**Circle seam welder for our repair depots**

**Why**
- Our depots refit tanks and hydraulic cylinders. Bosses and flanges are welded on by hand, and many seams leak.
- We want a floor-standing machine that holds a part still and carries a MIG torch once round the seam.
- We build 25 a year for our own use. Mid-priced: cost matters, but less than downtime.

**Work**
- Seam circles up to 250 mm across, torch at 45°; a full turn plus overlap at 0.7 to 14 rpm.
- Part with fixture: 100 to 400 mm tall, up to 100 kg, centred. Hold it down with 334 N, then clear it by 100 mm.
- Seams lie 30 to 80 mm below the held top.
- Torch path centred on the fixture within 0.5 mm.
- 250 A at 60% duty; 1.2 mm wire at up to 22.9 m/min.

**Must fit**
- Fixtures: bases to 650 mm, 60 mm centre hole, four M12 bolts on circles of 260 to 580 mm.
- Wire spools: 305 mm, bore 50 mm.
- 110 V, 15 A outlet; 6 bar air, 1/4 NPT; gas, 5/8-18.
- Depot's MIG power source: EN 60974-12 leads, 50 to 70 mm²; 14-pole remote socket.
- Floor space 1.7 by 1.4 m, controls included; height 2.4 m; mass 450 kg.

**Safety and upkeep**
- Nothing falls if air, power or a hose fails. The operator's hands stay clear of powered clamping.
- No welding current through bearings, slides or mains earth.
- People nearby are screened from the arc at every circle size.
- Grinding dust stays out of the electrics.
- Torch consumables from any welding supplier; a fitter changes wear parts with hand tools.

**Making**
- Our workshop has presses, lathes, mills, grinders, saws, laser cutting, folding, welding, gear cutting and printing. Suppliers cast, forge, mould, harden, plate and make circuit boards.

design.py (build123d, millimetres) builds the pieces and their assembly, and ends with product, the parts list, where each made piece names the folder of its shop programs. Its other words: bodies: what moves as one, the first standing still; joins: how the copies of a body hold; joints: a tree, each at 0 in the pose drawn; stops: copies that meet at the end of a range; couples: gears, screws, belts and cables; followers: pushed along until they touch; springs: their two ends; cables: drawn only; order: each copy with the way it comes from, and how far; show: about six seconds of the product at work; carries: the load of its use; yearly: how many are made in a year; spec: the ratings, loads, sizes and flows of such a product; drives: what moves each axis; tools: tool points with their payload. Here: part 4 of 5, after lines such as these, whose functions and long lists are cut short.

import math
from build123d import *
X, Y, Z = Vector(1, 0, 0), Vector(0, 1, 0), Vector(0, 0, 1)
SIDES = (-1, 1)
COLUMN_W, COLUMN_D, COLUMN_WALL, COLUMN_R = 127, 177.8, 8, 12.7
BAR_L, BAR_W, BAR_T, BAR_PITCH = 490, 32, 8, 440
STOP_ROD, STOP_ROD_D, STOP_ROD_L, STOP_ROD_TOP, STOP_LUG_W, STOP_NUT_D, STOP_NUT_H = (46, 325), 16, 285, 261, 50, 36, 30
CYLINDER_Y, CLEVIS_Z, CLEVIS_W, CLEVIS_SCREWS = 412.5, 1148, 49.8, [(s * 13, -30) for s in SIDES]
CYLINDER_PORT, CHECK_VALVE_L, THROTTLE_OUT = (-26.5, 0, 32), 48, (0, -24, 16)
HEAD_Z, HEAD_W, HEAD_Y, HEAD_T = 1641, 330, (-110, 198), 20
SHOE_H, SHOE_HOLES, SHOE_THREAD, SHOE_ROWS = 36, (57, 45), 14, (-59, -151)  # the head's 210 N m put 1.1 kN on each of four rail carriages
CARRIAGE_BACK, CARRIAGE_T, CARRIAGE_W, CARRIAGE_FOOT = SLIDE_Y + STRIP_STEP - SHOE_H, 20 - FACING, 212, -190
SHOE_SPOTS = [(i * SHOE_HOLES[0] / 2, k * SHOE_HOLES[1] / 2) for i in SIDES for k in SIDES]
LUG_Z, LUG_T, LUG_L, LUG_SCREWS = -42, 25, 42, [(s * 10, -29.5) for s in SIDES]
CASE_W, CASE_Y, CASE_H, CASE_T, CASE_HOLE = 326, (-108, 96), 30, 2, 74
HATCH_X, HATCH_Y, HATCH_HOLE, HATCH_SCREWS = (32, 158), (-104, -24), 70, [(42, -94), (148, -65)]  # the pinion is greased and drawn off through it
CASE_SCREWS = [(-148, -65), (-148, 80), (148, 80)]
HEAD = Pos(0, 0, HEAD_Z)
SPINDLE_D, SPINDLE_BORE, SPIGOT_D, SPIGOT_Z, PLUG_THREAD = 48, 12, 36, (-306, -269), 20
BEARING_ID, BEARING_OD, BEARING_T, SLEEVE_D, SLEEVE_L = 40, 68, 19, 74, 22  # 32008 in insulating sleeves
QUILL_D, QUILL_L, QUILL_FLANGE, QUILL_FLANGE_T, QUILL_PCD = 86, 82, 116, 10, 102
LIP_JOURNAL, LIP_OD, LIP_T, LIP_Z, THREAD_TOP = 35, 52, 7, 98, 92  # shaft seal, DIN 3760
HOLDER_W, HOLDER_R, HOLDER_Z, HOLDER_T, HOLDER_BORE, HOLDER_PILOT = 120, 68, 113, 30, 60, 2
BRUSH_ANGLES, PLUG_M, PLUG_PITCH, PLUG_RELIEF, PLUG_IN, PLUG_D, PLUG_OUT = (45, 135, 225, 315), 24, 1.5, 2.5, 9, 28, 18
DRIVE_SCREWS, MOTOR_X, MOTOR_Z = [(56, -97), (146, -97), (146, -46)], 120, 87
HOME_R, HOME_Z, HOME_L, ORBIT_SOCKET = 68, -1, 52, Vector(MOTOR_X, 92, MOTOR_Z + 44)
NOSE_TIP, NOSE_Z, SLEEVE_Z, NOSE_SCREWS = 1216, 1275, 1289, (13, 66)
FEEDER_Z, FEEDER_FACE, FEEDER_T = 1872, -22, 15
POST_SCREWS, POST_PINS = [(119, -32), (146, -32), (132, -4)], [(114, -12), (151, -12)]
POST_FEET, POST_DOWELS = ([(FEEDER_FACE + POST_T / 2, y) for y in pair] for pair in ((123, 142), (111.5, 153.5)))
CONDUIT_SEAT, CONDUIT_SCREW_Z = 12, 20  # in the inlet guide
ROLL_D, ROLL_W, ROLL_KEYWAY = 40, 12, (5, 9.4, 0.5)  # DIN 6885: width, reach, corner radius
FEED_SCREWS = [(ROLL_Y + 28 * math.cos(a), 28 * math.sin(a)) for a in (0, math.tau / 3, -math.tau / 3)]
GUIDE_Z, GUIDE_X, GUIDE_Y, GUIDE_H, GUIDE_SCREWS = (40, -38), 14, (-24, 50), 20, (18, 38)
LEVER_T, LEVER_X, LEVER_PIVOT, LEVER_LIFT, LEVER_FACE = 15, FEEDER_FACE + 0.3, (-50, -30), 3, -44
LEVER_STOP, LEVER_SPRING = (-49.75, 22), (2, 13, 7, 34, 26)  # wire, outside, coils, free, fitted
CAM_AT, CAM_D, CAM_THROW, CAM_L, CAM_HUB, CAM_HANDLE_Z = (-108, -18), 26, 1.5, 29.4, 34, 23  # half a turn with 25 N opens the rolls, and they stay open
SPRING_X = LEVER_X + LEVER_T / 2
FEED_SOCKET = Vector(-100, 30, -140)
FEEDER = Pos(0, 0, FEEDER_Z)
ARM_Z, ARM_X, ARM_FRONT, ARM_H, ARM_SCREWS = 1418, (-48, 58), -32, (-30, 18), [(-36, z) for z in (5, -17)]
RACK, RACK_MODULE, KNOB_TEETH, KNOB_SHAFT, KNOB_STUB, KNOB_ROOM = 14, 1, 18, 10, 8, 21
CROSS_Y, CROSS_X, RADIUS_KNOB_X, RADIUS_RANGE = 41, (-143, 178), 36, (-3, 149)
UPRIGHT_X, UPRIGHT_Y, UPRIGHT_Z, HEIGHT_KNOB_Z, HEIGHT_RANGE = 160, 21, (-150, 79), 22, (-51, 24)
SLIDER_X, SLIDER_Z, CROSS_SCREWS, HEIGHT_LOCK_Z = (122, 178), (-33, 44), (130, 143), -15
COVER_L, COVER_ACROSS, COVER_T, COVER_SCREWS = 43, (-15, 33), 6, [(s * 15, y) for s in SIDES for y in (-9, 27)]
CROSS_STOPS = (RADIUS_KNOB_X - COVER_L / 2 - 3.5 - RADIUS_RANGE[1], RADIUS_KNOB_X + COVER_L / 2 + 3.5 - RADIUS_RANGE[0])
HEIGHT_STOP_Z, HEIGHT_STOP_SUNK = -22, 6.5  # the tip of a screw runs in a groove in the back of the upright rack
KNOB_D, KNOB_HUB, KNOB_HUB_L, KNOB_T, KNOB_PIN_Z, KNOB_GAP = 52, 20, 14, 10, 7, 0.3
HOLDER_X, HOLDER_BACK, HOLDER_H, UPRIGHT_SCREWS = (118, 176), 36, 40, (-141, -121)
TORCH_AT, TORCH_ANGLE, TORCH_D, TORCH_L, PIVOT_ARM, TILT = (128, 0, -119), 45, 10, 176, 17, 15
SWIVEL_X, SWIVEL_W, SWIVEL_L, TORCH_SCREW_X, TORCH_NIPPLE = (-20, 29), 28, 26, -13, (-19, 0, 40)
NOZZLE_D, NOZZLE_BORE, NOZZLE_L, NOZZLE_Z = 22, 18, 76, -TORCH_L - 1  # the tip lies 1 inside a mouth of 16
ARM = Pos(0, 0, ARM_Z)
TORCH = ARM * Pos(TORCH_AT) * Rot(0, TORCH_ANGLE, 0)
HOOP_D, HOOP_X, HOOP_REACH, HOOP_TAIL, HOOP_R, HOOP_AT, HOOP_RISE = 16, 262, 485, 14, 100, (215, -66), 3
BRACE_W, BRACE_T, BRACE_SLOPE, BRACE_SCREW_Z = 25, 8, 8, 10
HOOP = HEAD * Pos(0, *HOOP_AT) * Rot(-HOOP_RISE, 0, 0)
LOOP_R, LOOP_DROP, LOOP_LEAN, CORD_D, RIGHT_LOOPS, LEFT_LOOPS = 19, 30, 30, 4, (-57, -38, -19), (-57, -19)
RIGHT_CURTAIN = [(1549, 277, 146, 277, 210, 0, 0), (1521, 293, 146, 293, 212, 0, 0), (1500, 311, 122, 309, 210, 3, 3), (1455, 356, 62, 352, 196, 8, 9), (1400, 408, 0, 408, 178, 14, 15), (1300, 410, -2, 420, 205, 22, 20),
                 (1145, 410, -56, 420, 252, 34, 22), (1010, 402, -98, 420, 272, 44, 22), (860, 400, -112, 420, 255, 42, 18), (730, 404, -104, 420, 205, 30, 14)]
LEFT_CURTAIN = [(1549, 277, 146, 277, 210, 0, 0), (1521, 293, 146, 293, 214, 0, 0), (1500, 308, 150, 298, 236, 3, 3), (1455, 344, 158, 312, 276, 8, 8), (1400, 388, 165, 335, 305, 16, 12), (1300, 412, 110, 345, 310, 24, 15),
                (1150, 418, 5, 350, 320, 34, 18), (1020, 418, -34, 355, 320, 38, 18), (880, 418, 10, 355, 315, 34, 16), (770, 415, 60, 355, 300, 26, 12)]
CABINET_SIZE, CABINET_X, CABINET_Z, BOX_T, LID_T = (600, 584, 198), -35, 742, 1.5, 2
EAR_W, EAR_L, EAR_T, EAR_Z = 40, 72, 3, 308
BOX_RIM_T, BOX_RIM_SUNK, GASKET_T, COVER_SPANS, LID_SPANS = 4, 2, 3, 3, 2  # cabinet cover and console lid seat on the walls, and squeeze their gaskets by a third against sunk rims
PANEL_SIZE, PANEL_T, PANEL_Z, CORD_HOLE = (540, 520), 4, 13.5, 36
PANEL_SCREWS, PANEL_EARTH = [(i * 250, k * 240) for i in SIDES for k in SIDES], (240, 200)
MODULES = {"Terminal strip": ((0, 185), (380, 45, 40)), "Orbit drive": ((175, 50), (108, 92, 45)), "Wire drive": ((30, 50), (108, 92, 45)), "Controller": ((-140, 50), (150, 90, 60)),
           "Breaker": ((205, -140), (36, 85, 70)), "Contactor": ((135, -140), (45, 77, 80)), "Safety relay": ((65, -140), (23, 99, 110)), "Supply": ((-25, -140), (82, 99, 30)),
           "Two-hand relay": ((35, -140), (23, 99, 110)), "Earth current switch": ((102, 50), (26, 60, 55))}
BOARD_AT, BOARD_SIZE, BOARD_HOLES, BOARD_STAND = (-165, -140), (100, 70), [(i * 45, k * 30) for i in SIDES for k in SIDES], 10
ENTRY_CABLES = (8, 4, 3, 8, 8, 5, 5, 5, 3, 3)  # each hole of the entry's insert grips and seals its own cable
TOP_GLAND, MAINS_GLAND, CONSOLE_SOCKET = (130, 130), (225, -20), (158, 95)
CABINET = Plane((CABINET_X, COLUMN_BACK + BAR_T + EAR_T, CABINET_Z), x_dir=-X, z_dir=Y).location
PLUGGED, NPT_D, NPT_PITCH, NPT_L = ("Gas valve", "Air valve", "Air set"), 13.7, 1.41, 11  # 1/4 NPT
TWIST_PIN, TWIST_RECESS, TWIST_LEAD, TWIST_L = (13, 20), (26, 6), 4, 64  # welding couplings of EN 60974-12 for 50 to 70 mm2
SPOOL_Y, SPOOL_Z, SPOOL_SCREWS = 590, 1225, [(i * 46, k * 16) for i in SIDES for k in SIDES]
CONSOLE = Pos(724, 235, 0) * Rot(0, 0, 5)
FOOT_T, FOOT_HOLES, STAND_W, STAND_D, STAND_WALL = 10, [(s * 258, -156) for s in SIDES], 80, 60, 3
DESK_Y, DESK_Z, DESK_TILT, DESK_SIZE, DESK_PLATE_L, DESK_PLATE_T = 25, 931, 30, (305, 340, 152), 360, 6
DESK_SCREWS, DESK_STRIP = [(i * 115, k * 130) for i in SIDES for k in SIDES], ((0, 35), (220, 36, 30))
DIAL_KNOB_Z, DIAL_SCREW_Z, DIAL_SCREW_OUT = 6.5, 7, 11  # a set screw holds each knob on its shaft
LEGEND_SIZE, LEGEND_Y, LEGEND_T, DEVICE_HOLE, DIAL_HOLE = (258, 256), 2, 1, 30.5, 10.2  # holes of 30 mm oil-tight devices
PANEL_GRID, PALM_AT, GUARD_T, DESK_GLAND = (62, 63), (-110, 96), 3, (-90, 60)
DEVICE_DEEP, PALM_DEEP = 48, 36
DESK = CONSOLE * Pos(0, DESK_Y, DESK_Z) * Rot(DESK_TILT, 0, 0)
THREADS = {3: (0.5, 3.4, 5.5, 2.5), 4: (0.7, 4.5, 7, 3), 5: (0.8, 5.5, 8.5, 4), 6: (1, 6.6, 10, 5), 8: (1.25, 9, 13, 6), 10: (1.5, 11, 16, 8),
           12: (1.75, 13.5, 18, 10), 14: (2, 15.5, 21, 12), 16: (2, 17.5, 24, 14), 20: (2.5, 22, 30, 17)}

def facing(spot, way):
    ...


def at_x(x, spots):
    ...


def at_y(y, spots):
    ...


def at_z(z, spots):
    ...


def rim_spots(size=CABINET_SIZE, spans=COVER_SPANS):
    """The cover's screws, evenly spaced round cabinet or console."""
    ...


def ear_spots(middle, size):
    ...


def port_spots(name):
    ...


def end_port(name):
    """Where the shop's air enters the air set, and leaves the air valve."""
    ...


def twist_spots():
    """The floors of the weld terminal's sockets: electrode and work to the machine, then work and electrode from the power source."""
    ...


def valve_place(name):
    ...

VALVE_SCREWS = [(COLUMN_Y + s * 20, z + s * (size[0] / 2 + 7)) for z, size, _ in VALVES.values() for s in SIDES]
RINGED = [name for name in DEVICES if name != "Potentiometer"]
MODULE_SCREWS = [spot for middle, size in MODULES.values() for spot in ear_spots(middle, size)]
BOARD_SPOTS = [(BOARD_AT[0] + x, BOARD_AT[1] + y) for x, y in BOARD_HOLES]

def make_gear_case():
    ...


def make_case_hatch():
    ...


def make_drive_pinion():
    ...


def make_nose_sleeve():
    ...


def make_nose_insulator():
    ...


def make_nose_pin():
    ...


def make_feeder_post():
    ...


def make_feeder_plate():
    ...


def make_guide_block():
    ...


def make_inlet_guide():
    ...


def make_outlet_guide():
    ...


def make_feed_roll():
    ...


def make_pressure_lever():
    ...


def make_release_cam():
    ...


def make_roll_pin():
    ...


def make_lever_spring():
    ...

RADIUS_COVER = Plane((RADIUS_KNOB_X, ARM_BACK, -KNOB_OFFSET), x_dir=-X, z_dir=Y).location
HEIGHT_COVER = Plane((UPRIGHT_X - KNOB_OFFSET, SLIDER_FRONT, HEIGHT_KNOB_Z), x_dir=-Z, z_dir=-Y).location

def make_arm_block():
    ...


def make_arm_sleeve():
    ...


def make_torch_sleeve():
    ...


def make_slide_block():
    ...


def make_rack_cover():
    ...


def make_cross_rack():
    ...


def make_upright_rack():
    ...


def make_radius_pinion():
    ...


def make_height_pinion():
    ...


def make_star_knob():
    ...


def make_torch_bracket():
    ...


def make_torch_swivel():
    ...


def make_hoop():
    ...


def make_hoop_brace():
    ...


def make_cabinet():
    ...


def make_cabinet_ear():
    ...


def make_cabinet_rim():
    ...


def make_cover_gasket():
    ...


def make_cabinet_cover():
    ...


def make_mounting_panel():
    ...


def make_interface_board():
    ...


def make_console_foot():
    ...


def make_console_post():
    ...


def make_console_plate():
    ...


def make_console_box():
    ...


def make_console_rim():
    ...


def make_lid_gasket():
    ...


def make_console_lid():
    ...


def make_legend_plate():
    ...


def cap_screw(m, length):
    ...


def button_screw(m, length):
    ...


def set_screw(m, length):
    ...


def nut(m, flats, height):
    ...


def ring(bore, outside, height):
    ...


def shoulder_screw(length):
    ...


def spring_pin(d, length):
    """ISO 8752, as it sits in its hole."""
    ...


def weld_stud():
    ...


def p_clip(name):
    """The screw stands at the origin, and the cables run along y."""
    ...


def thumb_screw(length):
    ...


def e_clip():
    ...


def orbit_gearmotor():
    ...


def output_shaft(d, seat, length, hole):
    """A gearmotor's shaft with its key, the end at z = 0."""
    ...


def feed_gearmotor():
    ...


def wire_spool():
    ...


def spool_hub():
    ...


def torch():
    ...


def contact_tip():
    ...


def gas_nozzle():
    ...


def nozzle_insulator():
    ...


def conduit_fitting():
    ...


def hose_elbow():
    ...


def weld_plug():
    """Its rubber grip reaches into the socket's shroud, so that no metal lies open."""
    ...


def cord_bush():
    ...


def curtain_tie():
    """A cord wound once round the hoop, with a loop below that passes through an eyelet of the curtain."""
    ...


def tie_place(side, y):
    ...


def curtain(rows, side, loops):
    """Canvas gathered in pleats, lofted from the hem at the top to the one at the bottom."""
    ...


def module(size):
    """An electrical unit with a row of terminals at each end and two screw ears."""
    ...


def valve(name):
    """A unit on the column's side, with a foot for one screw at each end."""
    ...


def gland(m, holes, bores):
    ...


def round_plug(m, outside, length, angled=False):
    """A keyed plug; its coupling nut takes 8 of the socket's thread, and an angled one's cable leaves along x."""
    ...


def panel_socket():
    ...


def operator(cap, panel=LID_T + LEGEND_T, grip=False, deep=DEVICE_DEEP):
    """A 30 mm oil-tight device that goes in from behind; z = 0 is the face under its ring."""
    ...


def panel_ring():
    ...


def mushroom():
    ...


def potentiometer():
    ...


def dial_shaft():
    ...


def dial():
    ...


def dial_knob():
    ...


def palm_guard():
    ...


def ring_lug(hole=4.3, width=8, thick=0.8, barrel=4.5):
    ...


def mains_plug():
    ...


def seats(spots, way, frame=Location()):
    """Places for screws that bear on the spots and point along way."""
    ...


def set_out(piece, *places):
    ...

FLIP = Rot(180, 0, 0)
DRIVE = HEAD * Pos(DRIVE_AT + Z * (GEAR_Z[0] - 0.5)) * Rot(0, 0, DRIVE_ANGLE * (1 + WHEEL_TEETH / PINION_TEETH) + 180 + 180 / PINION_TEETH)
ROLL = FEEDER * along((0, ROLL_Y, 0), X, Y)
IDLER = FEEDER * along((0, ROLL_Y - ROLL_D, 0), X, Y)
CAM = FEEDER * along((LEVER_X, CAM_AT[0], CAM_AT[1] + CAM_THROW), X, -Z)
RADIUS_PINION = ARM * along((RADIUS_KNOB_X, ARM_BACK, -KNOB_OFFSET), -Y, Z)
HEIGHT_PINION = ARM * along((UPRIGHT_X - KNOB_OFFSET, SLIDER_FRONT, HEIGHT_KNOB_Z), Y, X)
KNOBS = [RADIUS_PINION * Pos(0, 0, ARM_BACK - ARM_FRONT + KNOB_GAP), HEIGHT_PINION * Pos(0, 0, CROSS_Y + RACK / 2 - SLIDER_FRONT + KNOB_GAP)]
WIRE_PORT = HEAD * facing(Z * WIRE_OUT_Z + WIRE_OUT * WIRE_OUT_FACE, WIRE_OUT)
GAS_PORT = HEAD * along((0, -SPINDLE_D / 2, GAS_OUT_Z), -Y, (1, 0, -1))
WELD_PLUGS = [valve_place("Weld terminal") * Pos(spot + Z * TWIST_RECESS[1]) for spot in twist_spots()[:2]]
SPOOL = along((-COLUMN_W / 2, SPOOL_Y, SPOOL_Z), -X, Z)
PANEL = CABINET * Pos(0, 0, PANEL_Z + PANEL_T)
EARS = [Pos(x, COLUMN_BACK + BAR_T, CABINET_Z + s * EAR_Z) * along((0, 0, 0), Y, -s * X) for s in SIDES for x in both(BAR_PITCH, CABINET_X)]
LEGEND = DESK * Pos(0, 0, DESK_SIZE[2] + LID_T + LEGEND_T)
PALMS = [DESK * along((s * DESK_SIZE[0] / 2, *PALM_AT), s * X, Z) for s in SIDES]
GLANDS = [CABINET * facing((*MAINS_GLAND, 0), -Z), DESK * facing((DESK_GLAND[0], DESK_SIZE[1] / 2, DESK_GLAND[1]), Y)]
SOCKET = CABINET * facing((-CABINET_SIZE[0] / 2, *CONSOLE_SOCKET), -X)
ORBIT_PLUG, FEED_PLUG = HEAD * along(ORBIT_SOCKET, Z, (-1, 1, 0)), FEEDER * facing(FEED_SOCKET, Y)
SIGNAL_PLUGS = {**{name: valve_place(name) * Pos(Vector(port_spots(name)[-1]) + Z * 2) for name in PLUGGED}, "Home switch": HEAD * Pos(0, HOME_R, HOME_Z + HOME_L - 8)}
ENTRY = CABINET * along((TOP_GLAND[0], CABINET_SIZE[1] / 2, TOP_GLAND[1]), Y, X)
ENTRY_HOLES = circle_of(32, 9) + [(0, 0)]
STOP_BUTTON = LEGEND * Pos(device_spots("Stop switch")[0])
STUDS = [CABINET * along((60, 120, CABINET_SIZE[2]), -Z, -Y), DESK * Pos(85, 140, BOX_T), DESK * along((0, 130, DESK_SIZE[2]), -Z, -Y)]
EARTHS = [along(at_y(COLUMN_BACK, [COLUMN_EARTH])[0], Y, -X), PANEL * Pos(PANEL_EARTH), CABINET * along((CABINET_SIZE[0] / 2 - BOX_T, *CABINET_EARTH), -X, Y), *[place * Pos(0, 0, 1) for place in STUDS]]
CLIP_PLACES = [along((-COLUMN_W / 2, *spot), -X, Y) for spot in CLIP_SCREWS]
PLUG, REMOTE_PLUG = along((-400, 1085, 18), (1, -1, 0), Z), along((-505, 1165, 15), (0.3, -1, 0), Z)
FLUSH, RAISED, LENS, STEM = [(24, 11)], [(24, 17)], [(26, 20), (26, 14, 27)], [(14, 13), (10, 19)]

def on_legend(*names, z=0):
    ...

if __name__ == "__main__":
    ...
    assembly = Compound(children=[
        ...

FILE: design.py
        HEAD * Pos(0, HOME_R, HEAD_T) * nut(12, 17, 4),  # Home switch nut
        HEAD * orbit_gearmotor(),  # Orbit gearmotor
        DRIVE * Pos(0, 0, 0.2) * output_shaft(16, 15.8, 80, 5),  # Orbit shaft
        *set_out(cap_screw(6, 20), *seats(at_z(HEAD_T + 8, DRIVE_SCREWS), -Z, HEAD)),  # Gearmotor screw
        DRIVE * make_drive_pinion(),  # Drive pinion
        *set_out(ring(5.3, 20, 1.5), DRIVE * FLIP, ROLL * Pos(0, 0, ROLL_W / 2)),  # End washer
        *set_out(button_screw(5, 12), DRIVE * FLIP * Pos(0, 0, 1.5), ROLL * Pos(0, 0, ROLL_W / 2 + 1.5)),  # End screw
        *set_out(ring(5.3, 10, CASE_H - CASE_T), *[HEAD * Pos(x, y, CASE_T - CASE_H) for x, y in CASE_SCREWS + HATCH_SCREWS]),  # Case spacer
        HEAD * Pos(0, sum(CASE_Y) / 2, -CASE_H) * make_gear_case(),  # Gear case
        HEAD * Pos(0, 0, -CASE_H - CASE_T) * make_case_hatch(),  # Case hatch
        *set_out(cap_screw(5, 40), *seats(at_z(-CASE_H, CASE_SCREWS) + at_z(-CASE_H - CASE_T, HATCH_SCREWS), Z, HEAD)),  # Case screw
        WIRE_PORT * conduit_fitting(),  # Conduit fitting
        GAS_PORT * hose_elbow(),  # Hose elbow

        HEAD * make_feeder_post(),  # Feeder post
        *set_out(ring(0, 5, 24), *[HEAD * Pos(x, y, HEAD_T - 12) for x, y in POST_DOWELS], *[FEEDER * facing(spot, X) for spot in at_x(FEEDER_FACE - 12, POST_PINS)]),  # Feeder dowel
        *set_out(cap_screw(8, 35), *seats(at_z(8.5, POST_FEET), Z, HEAD), *seats(at_x(FEEDER_FACE - FEEDER_T, POST_SCREWS), X, FEEDER)),  # Feeder post screw
        FEEDER * make_feeder_plate(),  # Feeder plate
        FEEDER * feed_gearmotor(),  # Feed gearmotor
        FEEDER * Pos(-100, -8, -198) * ring(0, 80, 8),  # Feed tachometer
        ROLL * Pos(0, 0, ROLL_W / 2 - 0.2) * FLIP * output_shaft(14, ROLL_W - 0.2, 80, 5),  # Feed shaft
        *set_out(cap_screw(6, 20), *seats(at_x(FEEDER_FACE - 6.5, FEED_SCREWS), -X, FEEDER)),  # Feed motor screw
        *set_out(make_guide_block(), *[FEEDER * Pos(0, 0, z) for z in GUIDE_Z]),  # Guide block
        *set_out(cap_screw(5, 40), *seats([(GUIDE_X - 5.5, y, z) for z in GUIDE_Z for y in GUIDE_SCREWS], -X, FEEDER)),  # Guide block screw
        FEEDER * Pos(0, 0, GUIDE_Z[0] + GUIDE_H / 2) * make_inlet_guide(),  # Inlet guide
        FEEDER * Pos(0, 0, GUIDE_Z[1] + GUIDE_H / 2) * make_outlet_guide(),  # Outlet guide
        *set_out(set_screw(4, 10), *seats([(GUIDE_X - 0.02, 0, z) for z in GUIDE_Z], -X, FEEDER)),  # Guide set screw
        FEEDER * facing((9.05, 0, GUIDE_Z[0] + GUIDE_H / 2 + CONDUIT_SCREW_Z), X) * set_screw(4, 5),  # Conduit screw
        ROLL * make_feed_roll(),  # Feed roll
        FEEDER * Pos(LEVER_X, 0, 0) * make_pressure_lever(),  # Pressure lever
        IDLER * Pos(0, 0, -ROLL_W / 2) * ring(17, 24.4, ROLL_W),  # Idler inner ring
        IDLER * Pos(0, 0, -ROLL_W / 2) * ring(24.5, ROLL_D, ROLL_W),  # Idler outer ring
        IDLER * make_roll_pin(),  # Roll pin
        IDLER * Pos(0, 0, ROLL_W / 2 + 3) * cap_screw(6, 30),  # Idler screw
        FEEDER * facing((FEEDER_FACE, *LEVER_PIVOT), X) * shoulder_screw(16),  # Lever pivot
        FEEDER * facing((FEEDER_FACE - FEEDER_T, *LEVER_STOP), X) * spring_pin(6, 30),  # Lever stop
        FEEDER * facing((SPRING_X, LEVER_FACE, GUIDE_Z[0]), -Y) * make_lever_spring(),  # Lever spring
        FEEDER * facing((SPRING_X, LEVER_FACE - LEVER_SPRING[4], GUIDE_Z[0]), -Y) * ring(5.3, 14, 1),  # Spring washer
        FEEDER * facing((SPRING_X, LEVER_FACE - LEVER_SPRING[4] - 1, GUIDE_Z[0]), -Y) * cap_screw(5, 60),  # Spring screw
        CAM * make_release_cam(),  # Release cam
        CAM * facing((CAM_HUB / 2 - 9, 0, CAM_HANDLE_Z), X) * spring_pin(8, 40),  # Cam handle
        FEEDER * facing((FEEDER_FACE, *CAM_AT), X) * shoulder_screw(30),  # Cam pivot

        ARM * make_arm_sleeve(),  # Arm sleeve
        ARM * make_arm_block(),  # Arm block
        *set_out(cap_screw(8, 40), *seats(at_y(ARM_FRONT + 8.5, ARM_SCREWS), Y, ARM)),  # Arm screw
        ARM * Pos(CROSS_X[0], CROSS_Y, 0) * make_cross_rack(),  # Cross rack
        RADIUS_PINION * make_radius_pinion(),  # Radius pinion
        *set_out(make_rack_cover(), ARM * RADIUS_COVER, ARM * HEIGHT_COVER),  # Rack cover
        *set_out(cap_screw(4, 12), *[ARM * cover * Pos(x, y, COVER_T) for cover in (RADIUS_COVER, HEIGHT_COVER) for x, y in COVER_SCREWS]),  # Cover screw
        *set_out(make_star_knob(), *KNOBS),  # Star knob
        *set_out(spring_pin(3, 20), *[place * facing((-10, 0, KNOB_PIN_Z), X) for place in KNOBS]),  # Knob pin
        *set_out(cap_screw(4, 10), *seats([(x, CROSS_Y + RACK / 2, 0) for x in CROSS_STOPS], -Y, ARM)),  # Rack stop
        ARM * facing((UPRIGHT_X, CROSS_Y + RACK / 2 - HEIGHT_STOP_SUNK, HEIGHT_STOP_Z), Y) * cap_screw(4, 16),  # Height stop
        ARM * Pos(RADIUS_KNOB_X, CROSS_Y, RACK / 2 + 16) * thumb_screw(16),  # Radius lock
        ARM * make_slide_block(),  # Slide block
        *set_out(cap_screw(5, 25), *seats([(x, CROSS_Y + RACK / 2, 0) for x in CROSS_SCREWS], -Y, ARM)),  # Cross rack screw
        ARM * Pos(UPRIGHT_X, UPRIGHT_Y, UPRIGHT_Z[0]) * make_upright_rack(),  # Upright rack
        HEIGHT_PINION * make_height_pinion(),  # Height pinion
        ARM * facing((UPRIGHT_X + RACK / 2 + 12, UPRIGHT_Y, HEIGHT_LOCK_Z), X) * thumb_screw(12),  # Height lock
        ARM * make_torch_bracket(),  # Torch bracket
        *set_out(cap_screw(5, 16), *seats([(UPRIGHT_X, UPRIGHT_Y - RACK / 2 + 5.5, z) for z in UPRIGHT_SCREWS], Y, ARM)),  # Bracket screw
        TORCH * facing((0, SWIVEL_W / 2 - 3, 0), Y) * spring_pin(4, 16),  # Tilt stop
        TORCH * make_torch_swivel(),  # Torch swivel
        TORCH * facing((PIVOT_ARM, -SWIVEL_W / 2, 0), -Y) * cap_screw(8, 45),  # Swivel screw
        TORCH * facing((TORCH_SCREW_X, -SWIVEL_W / 2, 0), -Y) * cap_screw(5, 25),  # Torch screw
        TORCH * torch(),  # Torch
        TORCH * make_torch_sleeve(),  # Torch sleeve
        TORCH * contact_tip(),  # Contact tip
        TORCH * Pos(0, 0, NOZZLE_Z + NOZZLE_L) * nozzle_insulator(),  # Nozzle insulator
        TORCH * Pos(0, 0, NOZZLE_Z) * gas_nozzle(),  # Gas nozzle
        Pos(0, 0, SLEEVE_Z) * make_nose_sleeve(),  # Nose sleeve
        *set_out(set_screw(6, 8), *seats([(SPIGOT_D / 2 + 7.98, 0, SLEEVE_Z + z) for z in NOSE_SCREWS], -X)),  # Nose screw
        Pos(0, 0, NOSE_Z) * make_nose_insulator(),  # Nose insulator
        Pos(0, 0, SLEEVE_Z - 2.7) * ring(13, 26, 2.7),  # Thrust race
        Pos(0, 0, SLEEVE_Z - 9) * ring(12, 25.6, 6.3),  # Thrust balls
        Pos(0, 0, NOSE_TIP) * make_nose_pin(),  # Nose pin
        Pos(0, 0, NOSE_TIP + 106.25) * e_clip(),  # Nose clip

        HOOP * make_hoop(),  # Hoop
        HEAD * Pos(0, HEAD_Y[0] - BRACE_T / 2, HEAD_T) * make_hoop_brace(),  # Hoop brace
        *set_out(cap_screw(6, 30), *[HOOP * facing((s * (HOOP_X + HOOP_D / 2), 0, 0), s * X) for s in SIDES]),  # Hoop screw
        HEAD * facing((0, HEAD_Y[0] - BRACE_T, BRACE_SCREW_Z), -Y) * cap_screw(6, 20),  # Brace screw
        curtain(RIGHT_CURTAIN, 1, RIGHT_LOOPS),  # Right curtain
        curtain(LEFT_CURTAIN, -1, LEFT_LOOPS),  # Left curtain
        *set_out(curtain_tie(), *[tie_place(s, y) for s, loops in ((1, RIGHT_LOOPS), (-1, LEFT_LOOPS)) for y in loops]),  # Curtain loop

        CABINET * make_cabinet(),  # Cabinet
        *set_out(make_cabinet_ear(), *EARS),  # Cabinet ear
        *set_out(button_screw(8, 20), *[place * Pos(0, 0, -BAR_T) * FLIP for place in EARS]),  # Ear screw
        *set_out(nut(8, 13, 6.8), *[place * Pos(0, 0, EAR_T) for place in EARS]),  # Ear nut
        CABINET * Pos(0, 0, CABINET_SIZE[2] - BOX_RIM_SUNK - BOX_RIM_T) * make_cabinet_rim(),  # Cabinet rim
        CABINET * Pos(0, 0, CABINET_SIZE[2] - BOX_RIM_SUNK) * make_cover_gasket(),  # Cover gasket
        *set_out(ring(6.4, 12, PANEL_Z - BOX_T), *[CABINET * Pos(x, y, BOX_T) for x, y in PANEL_SCREWS]),  # Panel spacer
        CABINET * Pos(0, 0, PANEL_Z) * make_mounting_panel(),  # Mounting panel
        PANEL * Pos(MAINS_GLAND) * cord_bush(),  # Cord bush
        *set_out(button_screw(6, 25), *seats(at_z(0, PANEL_SCREWS), Z, CABINET)),  # Panel screw
        *set_out(nut(6, 10, 5.2), *[PANEL * Pos(x, y, 0) for x, y in PANEL_SCREWS]),  # Panel nut
        PANEL * Pos(MODULES["Terminal strip"][0]) * module(MODULES["Terminal strip"][1]),  # Terminal strip
        *set_out(module(MODULES["Orbit drive"][1]), *[PANEL * Pos(MODULES[name][0]) for name in ("Orbit drive", "Wire drive")]),  # DC drive
        PANEL * Pos(MODULES["Controller"][0]) * module(MODULES["Controller"][1]),  # Controller
        PANEL * Pos(MODULES["Breaker"][0]) * module(MODULES["Breaker"][1]),  # Breaker
        PANEL * Pos(MODULES["Contactor"][0]) * module(MODULES["Contactor"][1]),  # Contactor
        PANEL * Pos(MODULES["Safety relay"][0]) * module(MODULES["Safety relay"][1]),  # Safety relay
        PANEL * Pos(MODULES["Supply"][0]) * module(MODULES["Supply"][1]),  # Supply
        PANEL * Pos(MODULES["Two-hand relay"][0]) * module(MODULES["Two-hand relay"][1]),  # Two-hand relay
        PANEL * Pos(MODULES["Earth current switch"][0]) * module(MODULES["Earth current switch"][1]),  # Earth current switch
        *set_out(cap_screw(4, 8), *seats(at_z(3, MODULE_SCREWS), -Z, PANEL)),  # Module screw
        *set_out(ring(3.2, 6, BOARD_STAND), *[PANEL * Pos(spot) for spot in BOARD_SPOTS]),  # Board spacer
        PANEL * Pos(*BOARD_AT, BOARD_STAND) * make_interface_board(),  # Interface board
        *set_out(cap_screw(3, 16), *seats(at_z(BOARD_STAND + 1.6, BOARD_SPOTS), -Z, PANEL)),  # Board screw
        *set_out(gland(20, [(0, 0)], [10]), *GLANDS),  # Gland
        *set_out(nut(20, 26, 5), *[place * Pos(0, 0, -BOX_T - 5) for place in GLANDS]),  # Gland nut
        SOCKET * panel_socket(),  # Console socket
        SOCKET * Pos(0, 0, -BOX_T - 5) * nut(32, 38, 5),  # Socket nut
        SOCKET * Pos(0, 0, 6) * round_plug(32, 38, 62),  # Console plug
        ENTRY * gland(50, ENTRY_HOLES, ENTRY_CABLES),  # Cable entry
        ENTRY * Pos(0, 0, -BOX_T - 6) * nut(50, 60, 6),  # Cable entry nut
        CABINET * Pos(0, 0, CABINET_SIZE[2]) * make_cabinet_cover(),  # Cabinet cover
        *set_out(button_screw(5, 10), *seats(at_z(CABINET_SIZE[2] + LID_T, rim_spots()), -Z, CABINET), *seats(at_z(DESK_SIZE[2] + LID_T, rim_spots(DESK_SIZE, LID_SPANS)), -Z, DESK)),  # Lid screw
        valve_place("Gas valve") * valve("Gas valve"),  # Gas valve
        valve_place("Air valve") * valve("Air valve"),  # Air valve
        valve_place("Air set") * valve("Air set"),  # Air set
        valve_place("Weld terminal") * valve("Weld terminal"),  # Weld terminal
        *set_out(weld_plug(), *WELD_PLUGS),  # Weld plug
        *set_out(cap_screw(5, 12), *seats(at_x(-COLUMN_W / 2 - 3, VALVE_SCREWS), X)),  # Valve screw
        SPOOL * spool_hub(),  # Spool hub
        SPOOL * wire_spool(),  # Wire spool
        *set_out(button_screw(8, 16), *seats(at_z(5, SPOOL_SCREWS), -Z, SPOOL)),  # Hub screw
        CLIP_PLACES[0] * p_clip("Cable clip"),  # Cable clip
        CLIP_PLACES[1] * p_clip("Conduit clip"),  # Conduit clip
        *set_out(button_screw(6, 10), *[place * Pos(0, 0, 2) for place in CLIP_PLACES]),  # Clip screw
        *set_out(weld_stud(), *STUDS),  # Earth stud

        *set_out(ring(4.3, 8, 0.5), *EARTHS),  # Earth lock washer
        *set_out(ring_lug(), *[place * Pos(0, 0, 0.5) for place in EARTHS]),  # Earth lug
        *set_out(nut(4, 7, 3.2), *[place * Pos(0, 0, 1.3) for place in EARTHS[2:]]),  # Earth nut
        *set_out(cap_screw(4, 8), *[place * Pos(0, 0, 1.3) for place in EARTHS[:2]]),  # Earth screw
        EARTHS[2] * Pos(0, 0, -BOX_T) * FLIP * button_screw(4, 8),  # Earth bolt
        PLUG * mains_plug(),  # Mains plug
        REMOTE_PLUG * round_plug(24, 30, 62),  # Remote plug
        ORBIT_PLUG * round_plug(12, 17, 28, angled=True),  # Orbit plug
        FEED_PLUG * round_plug(12, 17, 42),  # Feed plug
        *set_out(round_plug(12, 15, 42), *SIGNAL_PLUGS.values()),  # Signal plug

        CONSOLE * make_console_foot(),  # Console foot
        CONSOLE * Pos(0, 0, FOOT_T) * make_console_post(),  # Console post
        DESK * Pos(0, 0, -DESK_PLATE_T) * make_console_plate(),  # Console plate
        DESK * make_console_box(),  # Console box
        DESK * Pos(0, 0, DESK_SIZE[2] - BOX_RIM_SUNK - BOX_RIM_T) * make_console_rim(),  # Console rim
        DESK * Pos(0, 0, DESK_SIZE[2] - BOX_RIM_SUNK) * make_lid_gasket(),  # Lid gasket
        *set_out(button_screw(6, 8), *seats(at_z(BOX_T, DESK_SCREWS), -Z, DESK)),  # Console screw
        DESK * Pos(*DESK_STRIP[0], BOX_T) * module(DESK_STRIP[1]),  # Console terminals
        *set_out(cap_screw(4, 10), *seats(at_z(BOX_T + 3, ear_spots(*DESK_STRIP)), -Z, DESK)),  # Terminal screw
        DESK * Pos(0, 0, DESK_SIZE[2]) * make_console_lid(),  # Console lid
        LEGEND * Pos(0, 0, -LEGEND_T) * make_legend_plate(),  # Legend plate
        *set_out(operator(RAISED, grip=True), *on_legend("Key switch")),  # Key switch
        *set_out(operator(LENS), *on_legend("Power lamp")),  # Power lamp
        *set_out(operator(FLUSH, grip=True), *on_legend("Selector")),  # Selector
        *set_out(operator(RAISED), *on_legend("Black button")),  # Black button
        *set_out(operator(FLUSH), *on_legend("Green button")),  # Green button
        *set_out(operator(FLUSH), *on_legend("Blue button")),  # Blue button
        *set_out(operator(RAISED), *on_legend("White button")),  # White button
        *set_out(operator(FLUSH), *on_legend("Grey button")),  # Grey button
        *set_out(operator(LENS), *on_legend("Fault lamp")),  # Fault lamp
        *set_out(operator(FLUSH), *on_legend("Red button")),  # Red button
        STOP_BUTTON * Pos(0, 0, 1) * operator(STEM, LID_T + LEGEND_T + 1),  # Stop switch
        STOP_BUTTON * ring(DEVICE_HOLE, 60, 1),  # Stop label
        STOP_BUTTON * Pos(0, 0, 14) * mushroom(),  # Stop button
        *set_out(potentiometer(), *on_legend("Potentiometer")),  # Potentiometer
        *set_out(dial_shaft(), *on_legend("Potentiometer")),  # Dial shaft
        *set_out(dial(), *on_legend("Potentiometer")),  # Dial
        *set_out(nut(10, 14, 3), *on_legend("Potentiometer", z=1)),  # Dial nut
        *set_out(dial_knob(), *on_legend("Potentiometer", z=DIAL_KNOB_Z)),  # Dial knob
        *set_out(set_screw(4, 8), *[place * facing((DIAL_SCREW_OUT - 0.02, 0, DIAL_SCREW_Z), X) for place in on_legend("Potentiometer", z=DIAL_KNOB_Z)]),  # Dial screw
        *set_out(operator(STEM, BOX_T + GUARD_T, deep=PALM_DEEP), *[place * Pos(0, 0, GUARD_T) for place in PALMS]),  # Palm switch
        *set_out(palm_guard(), *PALMS),  # Palm guard
        *set_out(mushroom(), *[place * Pos(0, 0, GUARD_T + 13) for place in PALMS]),  # Palm button
        *set_out(panel_ring(), *on_legend(*RINGED[:-1]), STOP_BUTTON * Pos(0, 0, 1), *[place * Pos(0, 0, GUARD_T) for place in PALMS]),  # Panel ring
    ])


# ---- The product

S235, C45, ALLOY, IRON, SHEET = "mild steel S235", "steel C45", "alloy steel 42CrMo4", "cast iron", "steel DC01"
ALUMINIUM, BRASS, BRONZE, PHENOLIC = "aluminium 6061-T6", "brass C360", "phosphor bronze", "phenolic laminate"
GREEN, DARK, PALE, BLACKENED, BROWN = "#646c62 paint", "#45463f paint", "#8fa5a8 paint", "blackened steel", "#3f3a35 plastic"


def made(material, finish, *names):
    return {name: {"folder": name.lower().replace(" ", "_"), "material": material, "finish": finish} for name in names}


def stock(size, *names):
    return {name: {"bought": size} for name in names}


def unit(name, material, finish, grams, *threads, **more):
    return {"bought": name, "material": material, "finish": finish, "grams": grams, "threads": list(threads), **more}


def thread(male, d, start, end, pitch=None):
    """A thread between two points, or between two heights on the z axis."""
    ends = [list(p) if isinstance(p, tuple) else [0, 0, p] for p in (start, end)]
    return {"male": male, "d": d, "pitch": pitch or THREADS[d][0], "from": ends[0], "to": ends[1]}


def socket(spot, way):
    """The thread of an M12 socket."""
    return thread(True, 12, tuple(spot), tuple(spot + way * 8), 1)


def air_port(spot, way):
    return thread(False, NPT_D, spot, tuple(Vector(spot) + way * NPT_L), NPT_PITCH)


def valve_socket(name):
    return socket(Vector(port_spots(name)[-1]) + Z * 2, Z)


def device(name, finish, *threads):
    return unit(f"30 mm oil-tight {name}, 24 V 2 A", "PA6", finish, 90, thread(True, 30, -1, 8, 1.5), *threads)


ORBIT_MOTOR = "DC gear motor 90 V 95 W 1.3 A, 1750 rpm, worm 50:1, 35 rpm 14 N m, with tachometer"
FEED_MOTOR = "DC gear motor 90 V 95 W 1.3 A, 1750 rpm, worm 9.33:1, 187.5 rpm 3.5 N m, with tachometer, class II insulated"
AIR_CYLINDER = "round air cylinder 50 x 203, 1178 N at 6 bar, 1/4 NPT, adjustable end cushions, two reed switches 24 V"
TAPER, THRUST = "taper roller bearing 32008, 40 x 68 x 19", "axial ball bearing 12 x 26 x 9, 10 kN"
POTENTIOMETER = "rotary potentiometer 10k, 2 W, M10 bush, 300 degrees"
NOZZLE = "conical push-on MIG gas nozzle 22 x 76, mouth 16"
SPOOL_UNIT = "spool hub with friction brake, and its 305 mm spool of 1.2 mm wire"

pieces = {
    **made(S235, GREEN, "Front tab", "Rear tab", "Runner", "Column beam", "Front tie", "Column", "Column cap", "Cabinet bar", "Saddle", "Knee plate", "Knee tube", "Knee gusset", "Table boss", "Return boss", "Cabinet ear"),
    **made(S235, "#5f5750 paint", "Tray", "Tray rim"), **made(S235, "#2a2826 paint", "Shield"), **made(S235, "steel", "Table"),
    **made(S235, DARK, "Carriage plate", "Head gusset", "Bracket top", "Head plate", "Hoop rod", "Hoop", "Hoop brace"),
    **made(S235, BLACKENED, "Lower end block", "Upper end block", "Clevis", "Rod lug", "Stop nut", "Quill", "Rack cover", "Worm collar"),
    **made(S235, PALE, "Console foot", "Console post", "Console plate", "Console rim"),
    **made(SHEET, GREEN, "Cabinet", "Cabinet cover"), **made(SHEET, DARK, "Gear case", "Case hatch"), **made(SHEET, PALE, "Console box", "Console lid"),
    **made("galvanised steel DX51D", "zinc steel", "Mounting panel"), **made("aluminium 5052-H32", "#55565a paint", "Legend plate"),
    **made(C45, BLACKENED, "Table guide", "Cross rack", "Upright rack", "Radius pinion", "Height pinion", "Drive pinion", "Roll pin", "Release cam"), **made(C45, "bright steel", "Spindle", "Nose pin"),
    **made(ALLOY, BLACKENED, "Lift rack", "Lift pinion", "Lift worm"), **made("tool steel O1", "bright steel", "Feed roll"),
    **made(IRON, GREEN, "Gib", "Adjusting gib", "Lift housing"), **made(BRONZE, "bronze", "Gib strip", "Worm bush"),
    **made(ALUMINIUM, "aluminium", "Slide strip", "Guide block", "Pressure lever", "Arm block", "Slide block", "Star knob", "Torch bracket", "Torch swivel", "Nose sleeve"), **made(ALUMINIUM, DARK, "Feeder plate"),
    **made(BRASS, "brass", "Current ring", "Brush plug", "Liner cap", "Outlet guide"), **made(BRASS, "nickel", "Brush holder", "Gas collar", "Inlet guide"),
    **made(PHENOLIC, BROWN, "Bearing sleeve", "Wheel hub", "Quill cap", "Feeder post", "Arm sleeve", "Torch sleeve", "Nose insulator"),
    **made("spring steel", "steel", "Brush spring", "Lever spring"), **made("FR4", "green plastic", "Interface board"),
    **made(S235, GREEN, "Guide pad", "Slide pad", "Cabinet rim"), **made(C45, BLACKENED, "Spindle wheel"), **made("foam", "black rubber", "Cover gasket", "Lid gasket"),
    **stock("ISO4762 M3x16", "Board screw"), **stock("ISO4762 M4x8", "Module screw", "Earth screw"), **stock("ISO4762 M4x10", "Rack stop", "Terminal screw"), **stock("ISO4762 M4x16", "Height stop"), **stock("ISO4762 M4x12", "Cover screw"),
    **stock("ISO4762 M5x10", "Shunt screw"), **stock("ISO4762 M5x12", "Valve screw"), **stock("ISO4762 M5x16", "Bracket screw"), **stock("ISO4762 M5x25", "Cross rack screw", "Torch screw"), **stock("ISO4762 M5x40", "Case screw", "Guide block screw"), **stock("ISO4762 M5x60", "Spring screw"),
    **stock("ISO4762 M6x12", "Home screw"), **stock("ISO4762 M6x16", "Table stop"), **stock("ISO4762 M6x20", "Lift rack screw", "Gearmotor screw", "Feed motor screw", "Brace screw"), **stock("ISO10642 M6x20", "Quill cap screw"), **stock("ISO4762 M6x25", "Quill screw", "Rail screw"),
    **stock("ISO4762 M6x30", "Hoop screw", "Idler screw"), **stock("ISO4762 M6x35", "Holder screw"),
    **stock("ISO4762 M8x12", "Tray screw"), **stock("ISO10642 M8x25", "Table screw"), **stock("ISO4762 M8x20", "Housing screw"), **stock("ISO4762 M8x25", "Gib screw"),
    **stock("ISO4762 M8x30", "Carriage screw", "Strip screw"), **stock("ISO4762 M8x35", "Feeder post screw"), **stock("ISO4762 M8x40", "Arm screw", "Guide screw"), **stock("ISO4762 M8x45", "Swivel screw"), **stock("ISO4762 M8x50", "Clevis screw"),
    **stock("ISO4762 M10x20", "Lug screw", "Knee screw"), **stock("ISO4762 M10x35", "Head screw"), **stock("ISO4762 M10x65", "Block screw"), **stock("ISO4017 M10x16", "Bond bolt"),
    **stock("ISO7380 M4x8", "Earth bolt"), **stock("ISO7380 M5x10", "Lid screw"), **stock("ISO7380 M5x12", "Shield screw", "End screw"), **stock("ISO7380 M6x8", "Console screw"), **stock("ISO7380 M6x10", "Clip screw"), **stock("ISO7380 M6x25", "Panel screw"),
    **stock("ISO7380 M5x16", "Wheel screw"), **stock("ISO7380 M8x16", "Hub screw"), **stock("ISO7380 M8x20", "Ear screw"),
    **stock("ISO4026 M3x6", "Liner screw"), **stock("ISO4026 M4x5", "Conduit screw"), **stock("ISO4026 M4x8", "Dial screw"), **stock("ISO4026 M4x10", "Guide set screw"), **stock("ISO4026 M6x8", "Nose screw"), **stock("ISO4026 M6x10", "Hub set screw"), **stock("ISO4026 M8x8", "Oil plug"), **stock("ISO4026 M14x16", "Spindle plug"),
    **stock("ISO4032 M4", "Earth nut"), **stock("ISO4032 M6", "Panel nut"), **stock("ISO7040 M8", "Clevis nut"), **stock("ISO4032 M8", "Ear nut", "Gib nut"), **stock("ISO4035 M12", "Rod nut"), **stock("ISO4035 M16", "Stop rod nut"), **stock(f"ROD M16x{STOP_ROD_L}", "Stop rod"),
    **stock("ISO2338 5x24", "Feeder dowel"), **stock("ISO2338 8x32", "Spindle key"), **stock("DIN6799 9", "Nose clip"),
    **stock("ORING 3.5x1.5", "Liner seal"), **stock("ORING 20.5x2", "Gas seal"), **stock("BEARING 6203", "Idler inner ring", "Idler outer ring"),
    **{name: unit(f"slotted spring pin ISO 8752 {size}, heavy duty", "spring steel", BLACKENED, grams)
       for name, size, grams in (("Knob pin", "3 x 20", 0.66), ("Tilt stop", "4 x 16", 0.93), ("Worm pin", "5 x 28", 2.6), ("Lever stop", "6 x 30", 3.9), ("Cam handle", "8 x 40", 9.3))},
    "Stop nut screw": unit("brass-tipped grub screw M6 x 10", "steel", BLACKENED, 1.4, thread(True, 6, -10, 0)),
    "Clevis pin": unit("shoulder screw 10 x 50, M8, ISO 7379, 12.9", "steel", BLACKENED, 45, thread(True, 8, -13, 0)),
    "Gib adjuster": unit("set screw with short dog point ISO 4028 M8 x 30", "steel", BLACKENED, 10, thread(True, 8, 0, 28)),
    "Grease nipple": unit("grease nipple M6, DIN 71412 A, straight", "zinc steel", "zinc steel", 3.1, thread(True, 6, -5.5, 0)),
    "Worm wheel": unit("stock throated worm wheel, module 2.5, 30 teeth, for a single-start worm of 30, bore 18 with keyway", BRONZE, "bronze", 820),  # 245 MPa on the flanks under the rated load
    "Saddle bush": unit("sintered bronze bush 20 x 26 x 15", "sintered bronze", "bronze", 22),
    "Housing bush": unit("sintered bronze bush 14 x 20 x 14", "sintered bronze", "bronze", 15),
    "Lift key": unit("parallel key DIN 6885 A 6 x 6 x 28", C45, "steel", 7.5),
    "Brake spring": unit("disc spring DIN 2093 B 31.5 x 16.3 x 1.25", "spring steel", BLACKENED, 5.6),
    "Handwheel": unit("spoked handwheel 160 with handle, bore 16", "aluminium", "aluminium", 600),
    "Spare nozzle": unit(NOZZLE, "copper", "#9a8878 paint", 80, prop=True),
    "Weld boss": unit("steel weld boss 26 x 22", "steel", "steel", 65, prop=True),
    "Air cylinder": unit(AIR_CYLINDER, "stainless steel 304", "stainless steel", 1300, air_port(CYLINDER_PORT, X)),
    "Piston rod": unit(AIR_CYLINDER, "steel", "chrome", 480, thread(True, 12, 441, 474)),
    "Check valve": unit("pilot-operated check valve with flow control, 1/4 NPT, 10 bar", "brass", "brass", 110, thread(True, NPT_D, -9, 2, NPT_PITCH), air_port((0, 0, CHECK_VALVE_L), -Z)),
    "Lift throttle": unit("one-way flow control elbow, meter-in, 1/4 NPT, compression joint for 8 mm steel tube, needle with lock nut, 10 bar", "brass", "nickel", 55, thread(True, NPT_D, -9, 2, NPT_PITCH)),
    "Stroke buffer": unit("rubber buffer ring 16 x 32 x 12, nbr, 80 Shore A", "rubber", "black rubber", 9),
    "Head washer": unit("hardened clamping washer DIN 6340 10.5 x 28 x 4", "steel", BLACKENED, 16),
    "Profile rail": unit("profile rail 25, 400 long", "bearing steel 100Cr6", "ground steel", 1280),
    "Rail carriage": unit("flanged carriage for profile rail 25, with wipers, 26.5 kN", "bearing steel 100Cr6", "ground steel", 590, *[thread(False, 8, (x, y, SHOE_H), (x, y, SHOE_H - SHOE_THREAD)) for x, y in SHOE_SPOTS]),
    "Bearing cup": unit(TAPER, "bearing steel 100Cr6", "ground steel", 89),
    "Bearing cone": unit(TAPER, "bearing steel 100Cr6", "ground steel", 181),
    "Spindle nut": unit("self-locking bearing nut M40 x 1.5, 58 x 9", "steel", BLACKENED, 85, thread(False, BEARING_ID, 0, 9, 1.5)),
    "Felt ring": unit("felt sealing ring 70 x 86 x 4", "felt", "grey fabric", 2),
    "Shaft seal": unit("rotary shaft seal 35 x 52 x 7, type AS, nbr", "rubber", "black rubber", 18),
    "Brush": unit("copper-graphite welding brush 22.4 x 31, 120 A, with a shunt of 16 mm2", "copper-graphite", "copper", 65),
    "Shunt lug": unit("crimp ring lug M5 for 16 mm2", "copper", "tin", 5),
    "Collar spacer": unit("nylon spacer 4.3 x 9 x 2", "PA6", "white plastic", 0.1),
    "Collar screw": unit("nylon socket screw M4 x 16", "PA6", "white plastic", 0.35, thread(True, 4, -16, 0)),
    "Liner nipple": unit("end nipple of a gas-tight steel liner for 1.2 mm wire", "brass", "brass", 2),
    "Cable lug": unit("copper cable lug 70 mm2, M10", "copper", "tin", 45),
    "Bond lug": unit("copper cable lug 25 mm2, M10", "copper", "tin", 14),
    "Gas nipple": unit("hose nipple M10 x 1 taper for 8 mm hose", "brass", "brass", 14, thread(True, 10, -6, 0, 1)),
    "Conduit fitting": unit("push-in fitting M10 x 1 taper for a 10 mm conduit, hexagon socket 6", "brass", "brass", 18, thread(True, 10, -7, 0, 1)),
    "Hose elbow": unit("power cable elbow M12 x 1.5 taper, 300 A, gas through", "brass", "brass", 45, thread(True, 12, -10, 2, 1.5)),
    "Home switch": unit("inductive proximity switch M12, flush, 2 mm, 24 V", "brass", "nickel", 25, thread(True, 12, 0, HOME_L, 1)),
    "Home switch nut": unit("panel nut M12 x 1", "brass", "nickel", 4, thread(False, 12, 0, 4, 1)),
    "Orbit gearmotor": unit(ORBIT_MOTOR, "aluminium", "#56575a paint", 5200, socket(ORBIT_SOCKET, Z)),
    "Orbit shaft": unit(ORBIT_MOTOR, "steel", "steel", 190, thread(False, 5, 0, 14)),
    "Feed gearmotor": unit(FEED_MOTOR, "aluminium", "#4b4c48 paint", 3600, socket(FEED_SOCKET, Y), *[thread(False, 6, (FEEDER_FACE - FEEDER_T, y, z), (FEEDER_FACE - FEEDER_T - 14, y, z)) for y, z in FEED_SCREWS]),
    "Feed tachometer": unit(FEED_MOTOR, "PA6", "#d5d8d0 plastic", 60),
    "Feed shaft": unit(FEED_MOTOR, "steel", "steel", 150, thread(False, 5, 0, 14)),
    "End washer": unit("large washer 5.3 x 20 x 1.5", "steel", "zinc steel", 3.4),
    "Spring washer": unit("large washer 5.3 x 14 x 1", "steel", "zinc steel", 1),
    "Case spacer": unit("spacer sleeve 5.3 x 10 x 28", "aluminium", "aluminium", 4),
    "Panel spacer": unit("spacer sleeve 6.4 x 12 x 12", "steel", "zinc steel", 7),
    "Board spacer": unit("spacer sleeve 3.2 x 6 x 10", "PA6", "white plastic", 0.3),
    "Lever pivot": unit("shoulder screw 10 x 16, M8, ISO 7379, 12.9", "steel", BLACKENED, 24, thread(True, 8, -13, 0)),
    "Cam pivot": unit("shoulder screw 10 x 30, M8, ISO 7379, 12.9", "steel", BLACKENED, 33, thread(True, 8, -13, 0)),
    "Radius lock": unit("knurled thumb screw M6 x 16, with collar, head 24 x 15", "steel", "zinc steel", 29, thread(True, 6, -16, 0)),
    "Height lock": unit("knurled thumb screw M6 x 12, with collar, head 24 x 15", "steel", "zinc steel", 28, thread(True, 6, -12, 0)),
    "Torch": unit("straight machine MIG torch, air-cooled, 300 A at 70% duty", "brass", "brass", 160, thread(False, 6, -146, -138)),
    "Contact tip": unit("contact tip M6 for 1.2 mm wire", "copper", "copper", 7, thread(True, 6, -146, -139)),
    "Gas nozzle": unit(NOZZLE, "copper", "copper", 80),
    "Nozzle insulator": unit("glass-fibre nozzle insulator 10 x 18 x 28", "bakelite", "black plastic", 10),
    "Thrust race": unit(THRUST, "bearing steel 100Cr6", "ground steel", 8),
    "Thrust balls": unit(THRUST, "bearing steel 100Cr6", "ground steel", 14),
    "Right curtain": unit("flame-retardant canvas welding curtain 900 x 900, with eyelets", "fabric", "#6c6b5b fabric", 700),
    "Left curtain": unit("flame-retardant canvas welding curtain 900 x 850, with eyelets", "fabric", "#5c5d50 fabric", 660),
    "Curtain loop": unit("braided cord 4 mm", "fabric", "white fabric", 3),
    "Cable clip": unit("cushioned cable clamp 28 x 15, long tab, M6", "zinc steel", "zinc steel", 20),
    "Conduit clip": unit("cushioned cable clamp 8 x 15, M6", "zinc steel", "zinc steel", 10),
    "Earth stud": unit("weld stud M4 x 8, ISO 13918 PT, steel 4.8, copper plated", S235, "copper plated steel", 0.73, thread(True, 4, 2, 8)),
    "Cord bush": unit("push-in cable grommet 36 x 30", "PA6", "black plastic", 3.5),
    "Earth lock washer": unit("serrated lock washer DIN 6798 A 4.3", "spring steel", "zinc steel", 0.14),
    "Earth lug": unit("crimp ring lug M4 for 1.5 mm2", "copper", "tin", 1.5),
    "Terminal strip": unit("terminal strip 48 ways, 20 A, with earth terminals", "PA6", "grey plastic", 450),
    "Console terminals": unit("terminal strip 36 ways, 10 A, with earth terminal", "PA6", "grey plastic", 220),
    "DC drive": unit("DC motor drive 110 V AC to 90 V DC, 3 A, tachometer input, dynamic brake", "aluminium", "aluminium", 350),
    "Controller": unit("PLC 24 V, 24 inputs, 16 outputs, 2 analogue", "ABS", "dark grey plastic", 420),
    "Breaker": unit("circuit breaker 2 poles, 110 V 10 A", "PA6", "white plastic", 230),
    "Contactor": unit("contactor 3 poles 12 A, coil 24 V", "PA6", "grey plastic", 350),
    "Safety relay": unit("two-channel safety relay 24 V, with reset, three contacts", "PA6", "yellow plastic", 190),
    "Two-hand relay": unit("two-hand control relay 24 V, ISO 13851 type III C", "PA6", "yellow plastic", 190),
    "Earth current switch": unit("Hall current switch for an earth conductor, three-wire, 24 V, NPN output that closes over 10 A AC or DC", "PA6", "grey plastic", 120),
    "Supply": unit("power supply 110 V AC to 24 V DC, 2.2 A, fused", "aluminium", "aluminium", 230),
    "Gland": unit("cable gland M20 x 1.5", "PA6", "black plastic", 12, thread(True, 20, -9, 0, 1.5)),
    "Gland nut": unit("gland nut M20 x 1.5", "PA6", "black plastic", 2, thread(False, 20, 0, 5, 1.5)),
    "Cable entry": unit("cable gland M50 x 1.5, IP65, with sealing ring and a clamping insert for 3 x 8, 3 x 5, 1 x 4 and 3 x 3 mm", "PA6", "black plastic", 60, thread(True, 50, -9, 0, 1.5)),
    "Cable entry nut": unit("gland nut M50 x 1.5", "PA6", "black plastic", 9, thread(False, 50, 0, 6, 1.5)),
    "Gas valve": unit("gas solenoid valve 2/2, 24 V 5 W, 5/8-18 ports", "brass", "brass", 300, valve_socket("Gas valve")),
    "Air valve": unit("pneumatic solenoid valve block: 3/3, closed middle, two pressures, and 3/2 pilot, 24 V 3 W, 1/4 NPT", "aluminium", "aluminium", 480, air_port(end_port("Air valve"), Y), valve_socket("Air valve")),
    "Air set": unit("air filter with a lifting and a relieving balance regulator, 1/4 NPT, pressure switch", "aluminium", "aluminium", 700, air_port(end_port("Air set"), Y), valve_socket("Air set")),
    "Weld terminal": unit("insulated two-pole welding connection box, four shrouded twist-lock sockets 50-70 mm2, EN 60974-12, 400 A", "bakelite", "black plastic", 750,
                          *[thread(False, TWIST_PIN[0], tuple(spot), tuple(spot - Z * TWIST_PIN[1]), TWIST_LEAD) for spot in twist_spots()]),
    "Weld plug": unit("insulated twist-lock welding cable plug 50-70 mm2, EN 60974-12, 400 A", "brass", "black rubber", 140, thread(True, TWIST_PIN[0], -TWIST_RECESS[1] - TWIST_PIN[1], -TWIST_RECESS[1], TWIST_LEAD)),
    "Spool hub": unit(SPOOL_UNIT, "PA6", "black plastic", 400),  # the spool is bought apart, and comes off with the hub's cap
    "Wire spool": unit(SPOOL_UNIT, "steel", "copper", 15000),
    "Mains plug": unit("mains plug NEMA 5-15, 125 V 15 A", "PA6", "black plastic", 60),
    "Remote plug": unit("circular plug MS3106 size 20, 14 poles, for the power source's remote socket", "aluminium", "#2f4a3c paint", 70),
    "Console socket": unit("keyed circular panel socket, 37 poles, M32 x 1.5, 60 V 5 A", "zinc", "nickel", 60, thread(True, 32, -9, 0, 1.5), thread(True, 32, 6, 14, 1.5)),
    "Socket nut": unit("panel nut M32 x 1.5", "brass", "nickel", 12, thread(False, 32, 0, 5, 1.5)),
    "Console plug": unit("keyed circular plug, 37 poles, M32 x 1.5, 60 V 5 A, with cord grip", "zinc", "nickel", 110, thread(False, 32, 0, 8, 1.5)),
    "Orbit plug": unit("angled plug M12, K-coded, 4 poles and earth, 630 V 12 A", "PA6", "black plastic", 25, thread(False, 12, 0, 8, 1)),
    "Feed plug": unit("straight plug M12, K-coded, 4 poles and earth, 630 V 12 A", "PA6", "black plastic", 22, thread(False, 12, 0, 8, 1)),
    "Signal plug": unit("straight plug M12, A-coded, 5 poles, 60 V 4 A", "PA6", "black plastic", 15, thread(False, 12, 0, 8, 1)),
    "Key switch": device("key switch", "black plastic"), "Selector": device("selector switch", "black plastic"),
    "Power lamp": device("pilot lamp", "#4f9a80 plastic"), "Fault lamp": device("pilot lamp", "#d9604a plastic"),
    **{f"{colour} button": device("push button", finish) for colour, finish in (("Black", "black plastic"), ("Green", "#c2cf55 plastic"), ("Blue", "#8c96c0 plastic"), ("White", "white plastic"), ("Grey", "grey plastic"), ("Red", "#d5504f plastic"))},
    "Stop switch": device("emergency stop switch, latching, 2 NC", "black plastic", thread(True, 10, 13, 19)),
    "Palm switch": device("palm switch, 1 NO + 1 NC", "black plastic", thread(True, 10, 13, 19)),
    "Stop button": unit("mushroom head 40 mm, red", "PC", "#e0303c plastic", 12, thread(False, 10, 0, 7)),
    "Palm button": unit("mushroom head 40 mm, black", "PC", "black plastic", 12, thread(False, 10, 0, 7)),
    "Stop label": unit("emergency stop label 60 mm", "PVC", "yellow plastic", 3),
    "Palm guard": unit("palm button guard for 30 mm devices", "aluminium", "#f0d020 paint", 110),
    "Panel ring": unit("ring nut for 30 mm devices", "zinc", "chrome", 18, thread(False, 30, 0, 10, 1.5)),
    "Potentiometer": unit(POTENTIOMETER, "steel", "zinc steel", 21, thread(True, 10, -2, 6, 0.75)),
    "Dial shaft": unit(POTENTIOMETER, "steel", "steel", 4),
    "Dial nut": unit("panel nut M10 x 0.75", "brass", "nickel", 2, thread(False, 10, 0, 3, 0.75)),
    "Dial": unit("dial plate 50 mm, 11 ticks", "aluminium", "white paint", 5),
    "Dial knob": unit("control knob 28 mm for a 6 mm shaft, brass insert tapped M4", "ABS", "black plastic", 9, thread(False, 4, (3, 0, DIAL_SCREW_Z), (12, 0, DIAL_SCREW_Z))),
}
pieces["Spindle"]["threads"] = [thread(True, BEARING_ID, QUILL_L - 3, THREAD_TOP, 1.5)]
pieces["Brush plug"]["threads"] = [thread(True, PLUG_M, -PLUG_IN, -PLUG_RELIEF, PLUG_PITCH)]
pieces["Brush holder"]["threads"] = [thread(False, PLUG_M, *[tuple(X.rotate(Axis.Z, angle) * r + Z * HOLDER_T / 2) for r in (HOLDER_R, HOLDER_R - PLUG_IN - 1)], PLUG_PITCH) for angle in BRUSH_ANGLES]
pieces["Stop nut"]["threads"] = [thread(False, STOP_ROD_D, 0, STOP_NUT_H)]
pieces["Rod lug"]["threads"] = [thread(False, 12, *[(0, CYLINDER_Y - CARRIAGE_BACK, z) for z in (0, LUG_T)])]
pieces["Head plate"]["threads"] = [thread(False, 12, *[(0, HOME_R, z) for z in (0, HEAD_T)], 1)]

listed = {}


def put(name, copies=1, way=Z, travel=60, **more):
    """One step of the assembly: the first so many copies of a piece, or those with the numbers given."""
    names = [f"{name}-{k}" for k in (range(1, copies + 1) if isinstance(copies, int) else copies)]
    listed.setdefault(name, []).extend(names)
    return {"put": names, "from": list(way), "travel": travel, **more}


def together(names, way=Z, travel=60, number=1, **more):
    """The parts of one bought unit, in one step."""
    return {"put": [copy for name in names for copy in put(name, [number])["put"]], "from": list(way), "travel": travel, **more}


def group(name, steps, way=Z, travel=200, **more):
    return [{"group": name, "steps": steps}, {"put": [f"@{name}"], "from": list(way), "travel": travel, **more}]


def of(*names):
    """All copies of the pieces named; a name with its number is that copy."""
    return [copy for name in names for copy in listed.get(name, [name])]
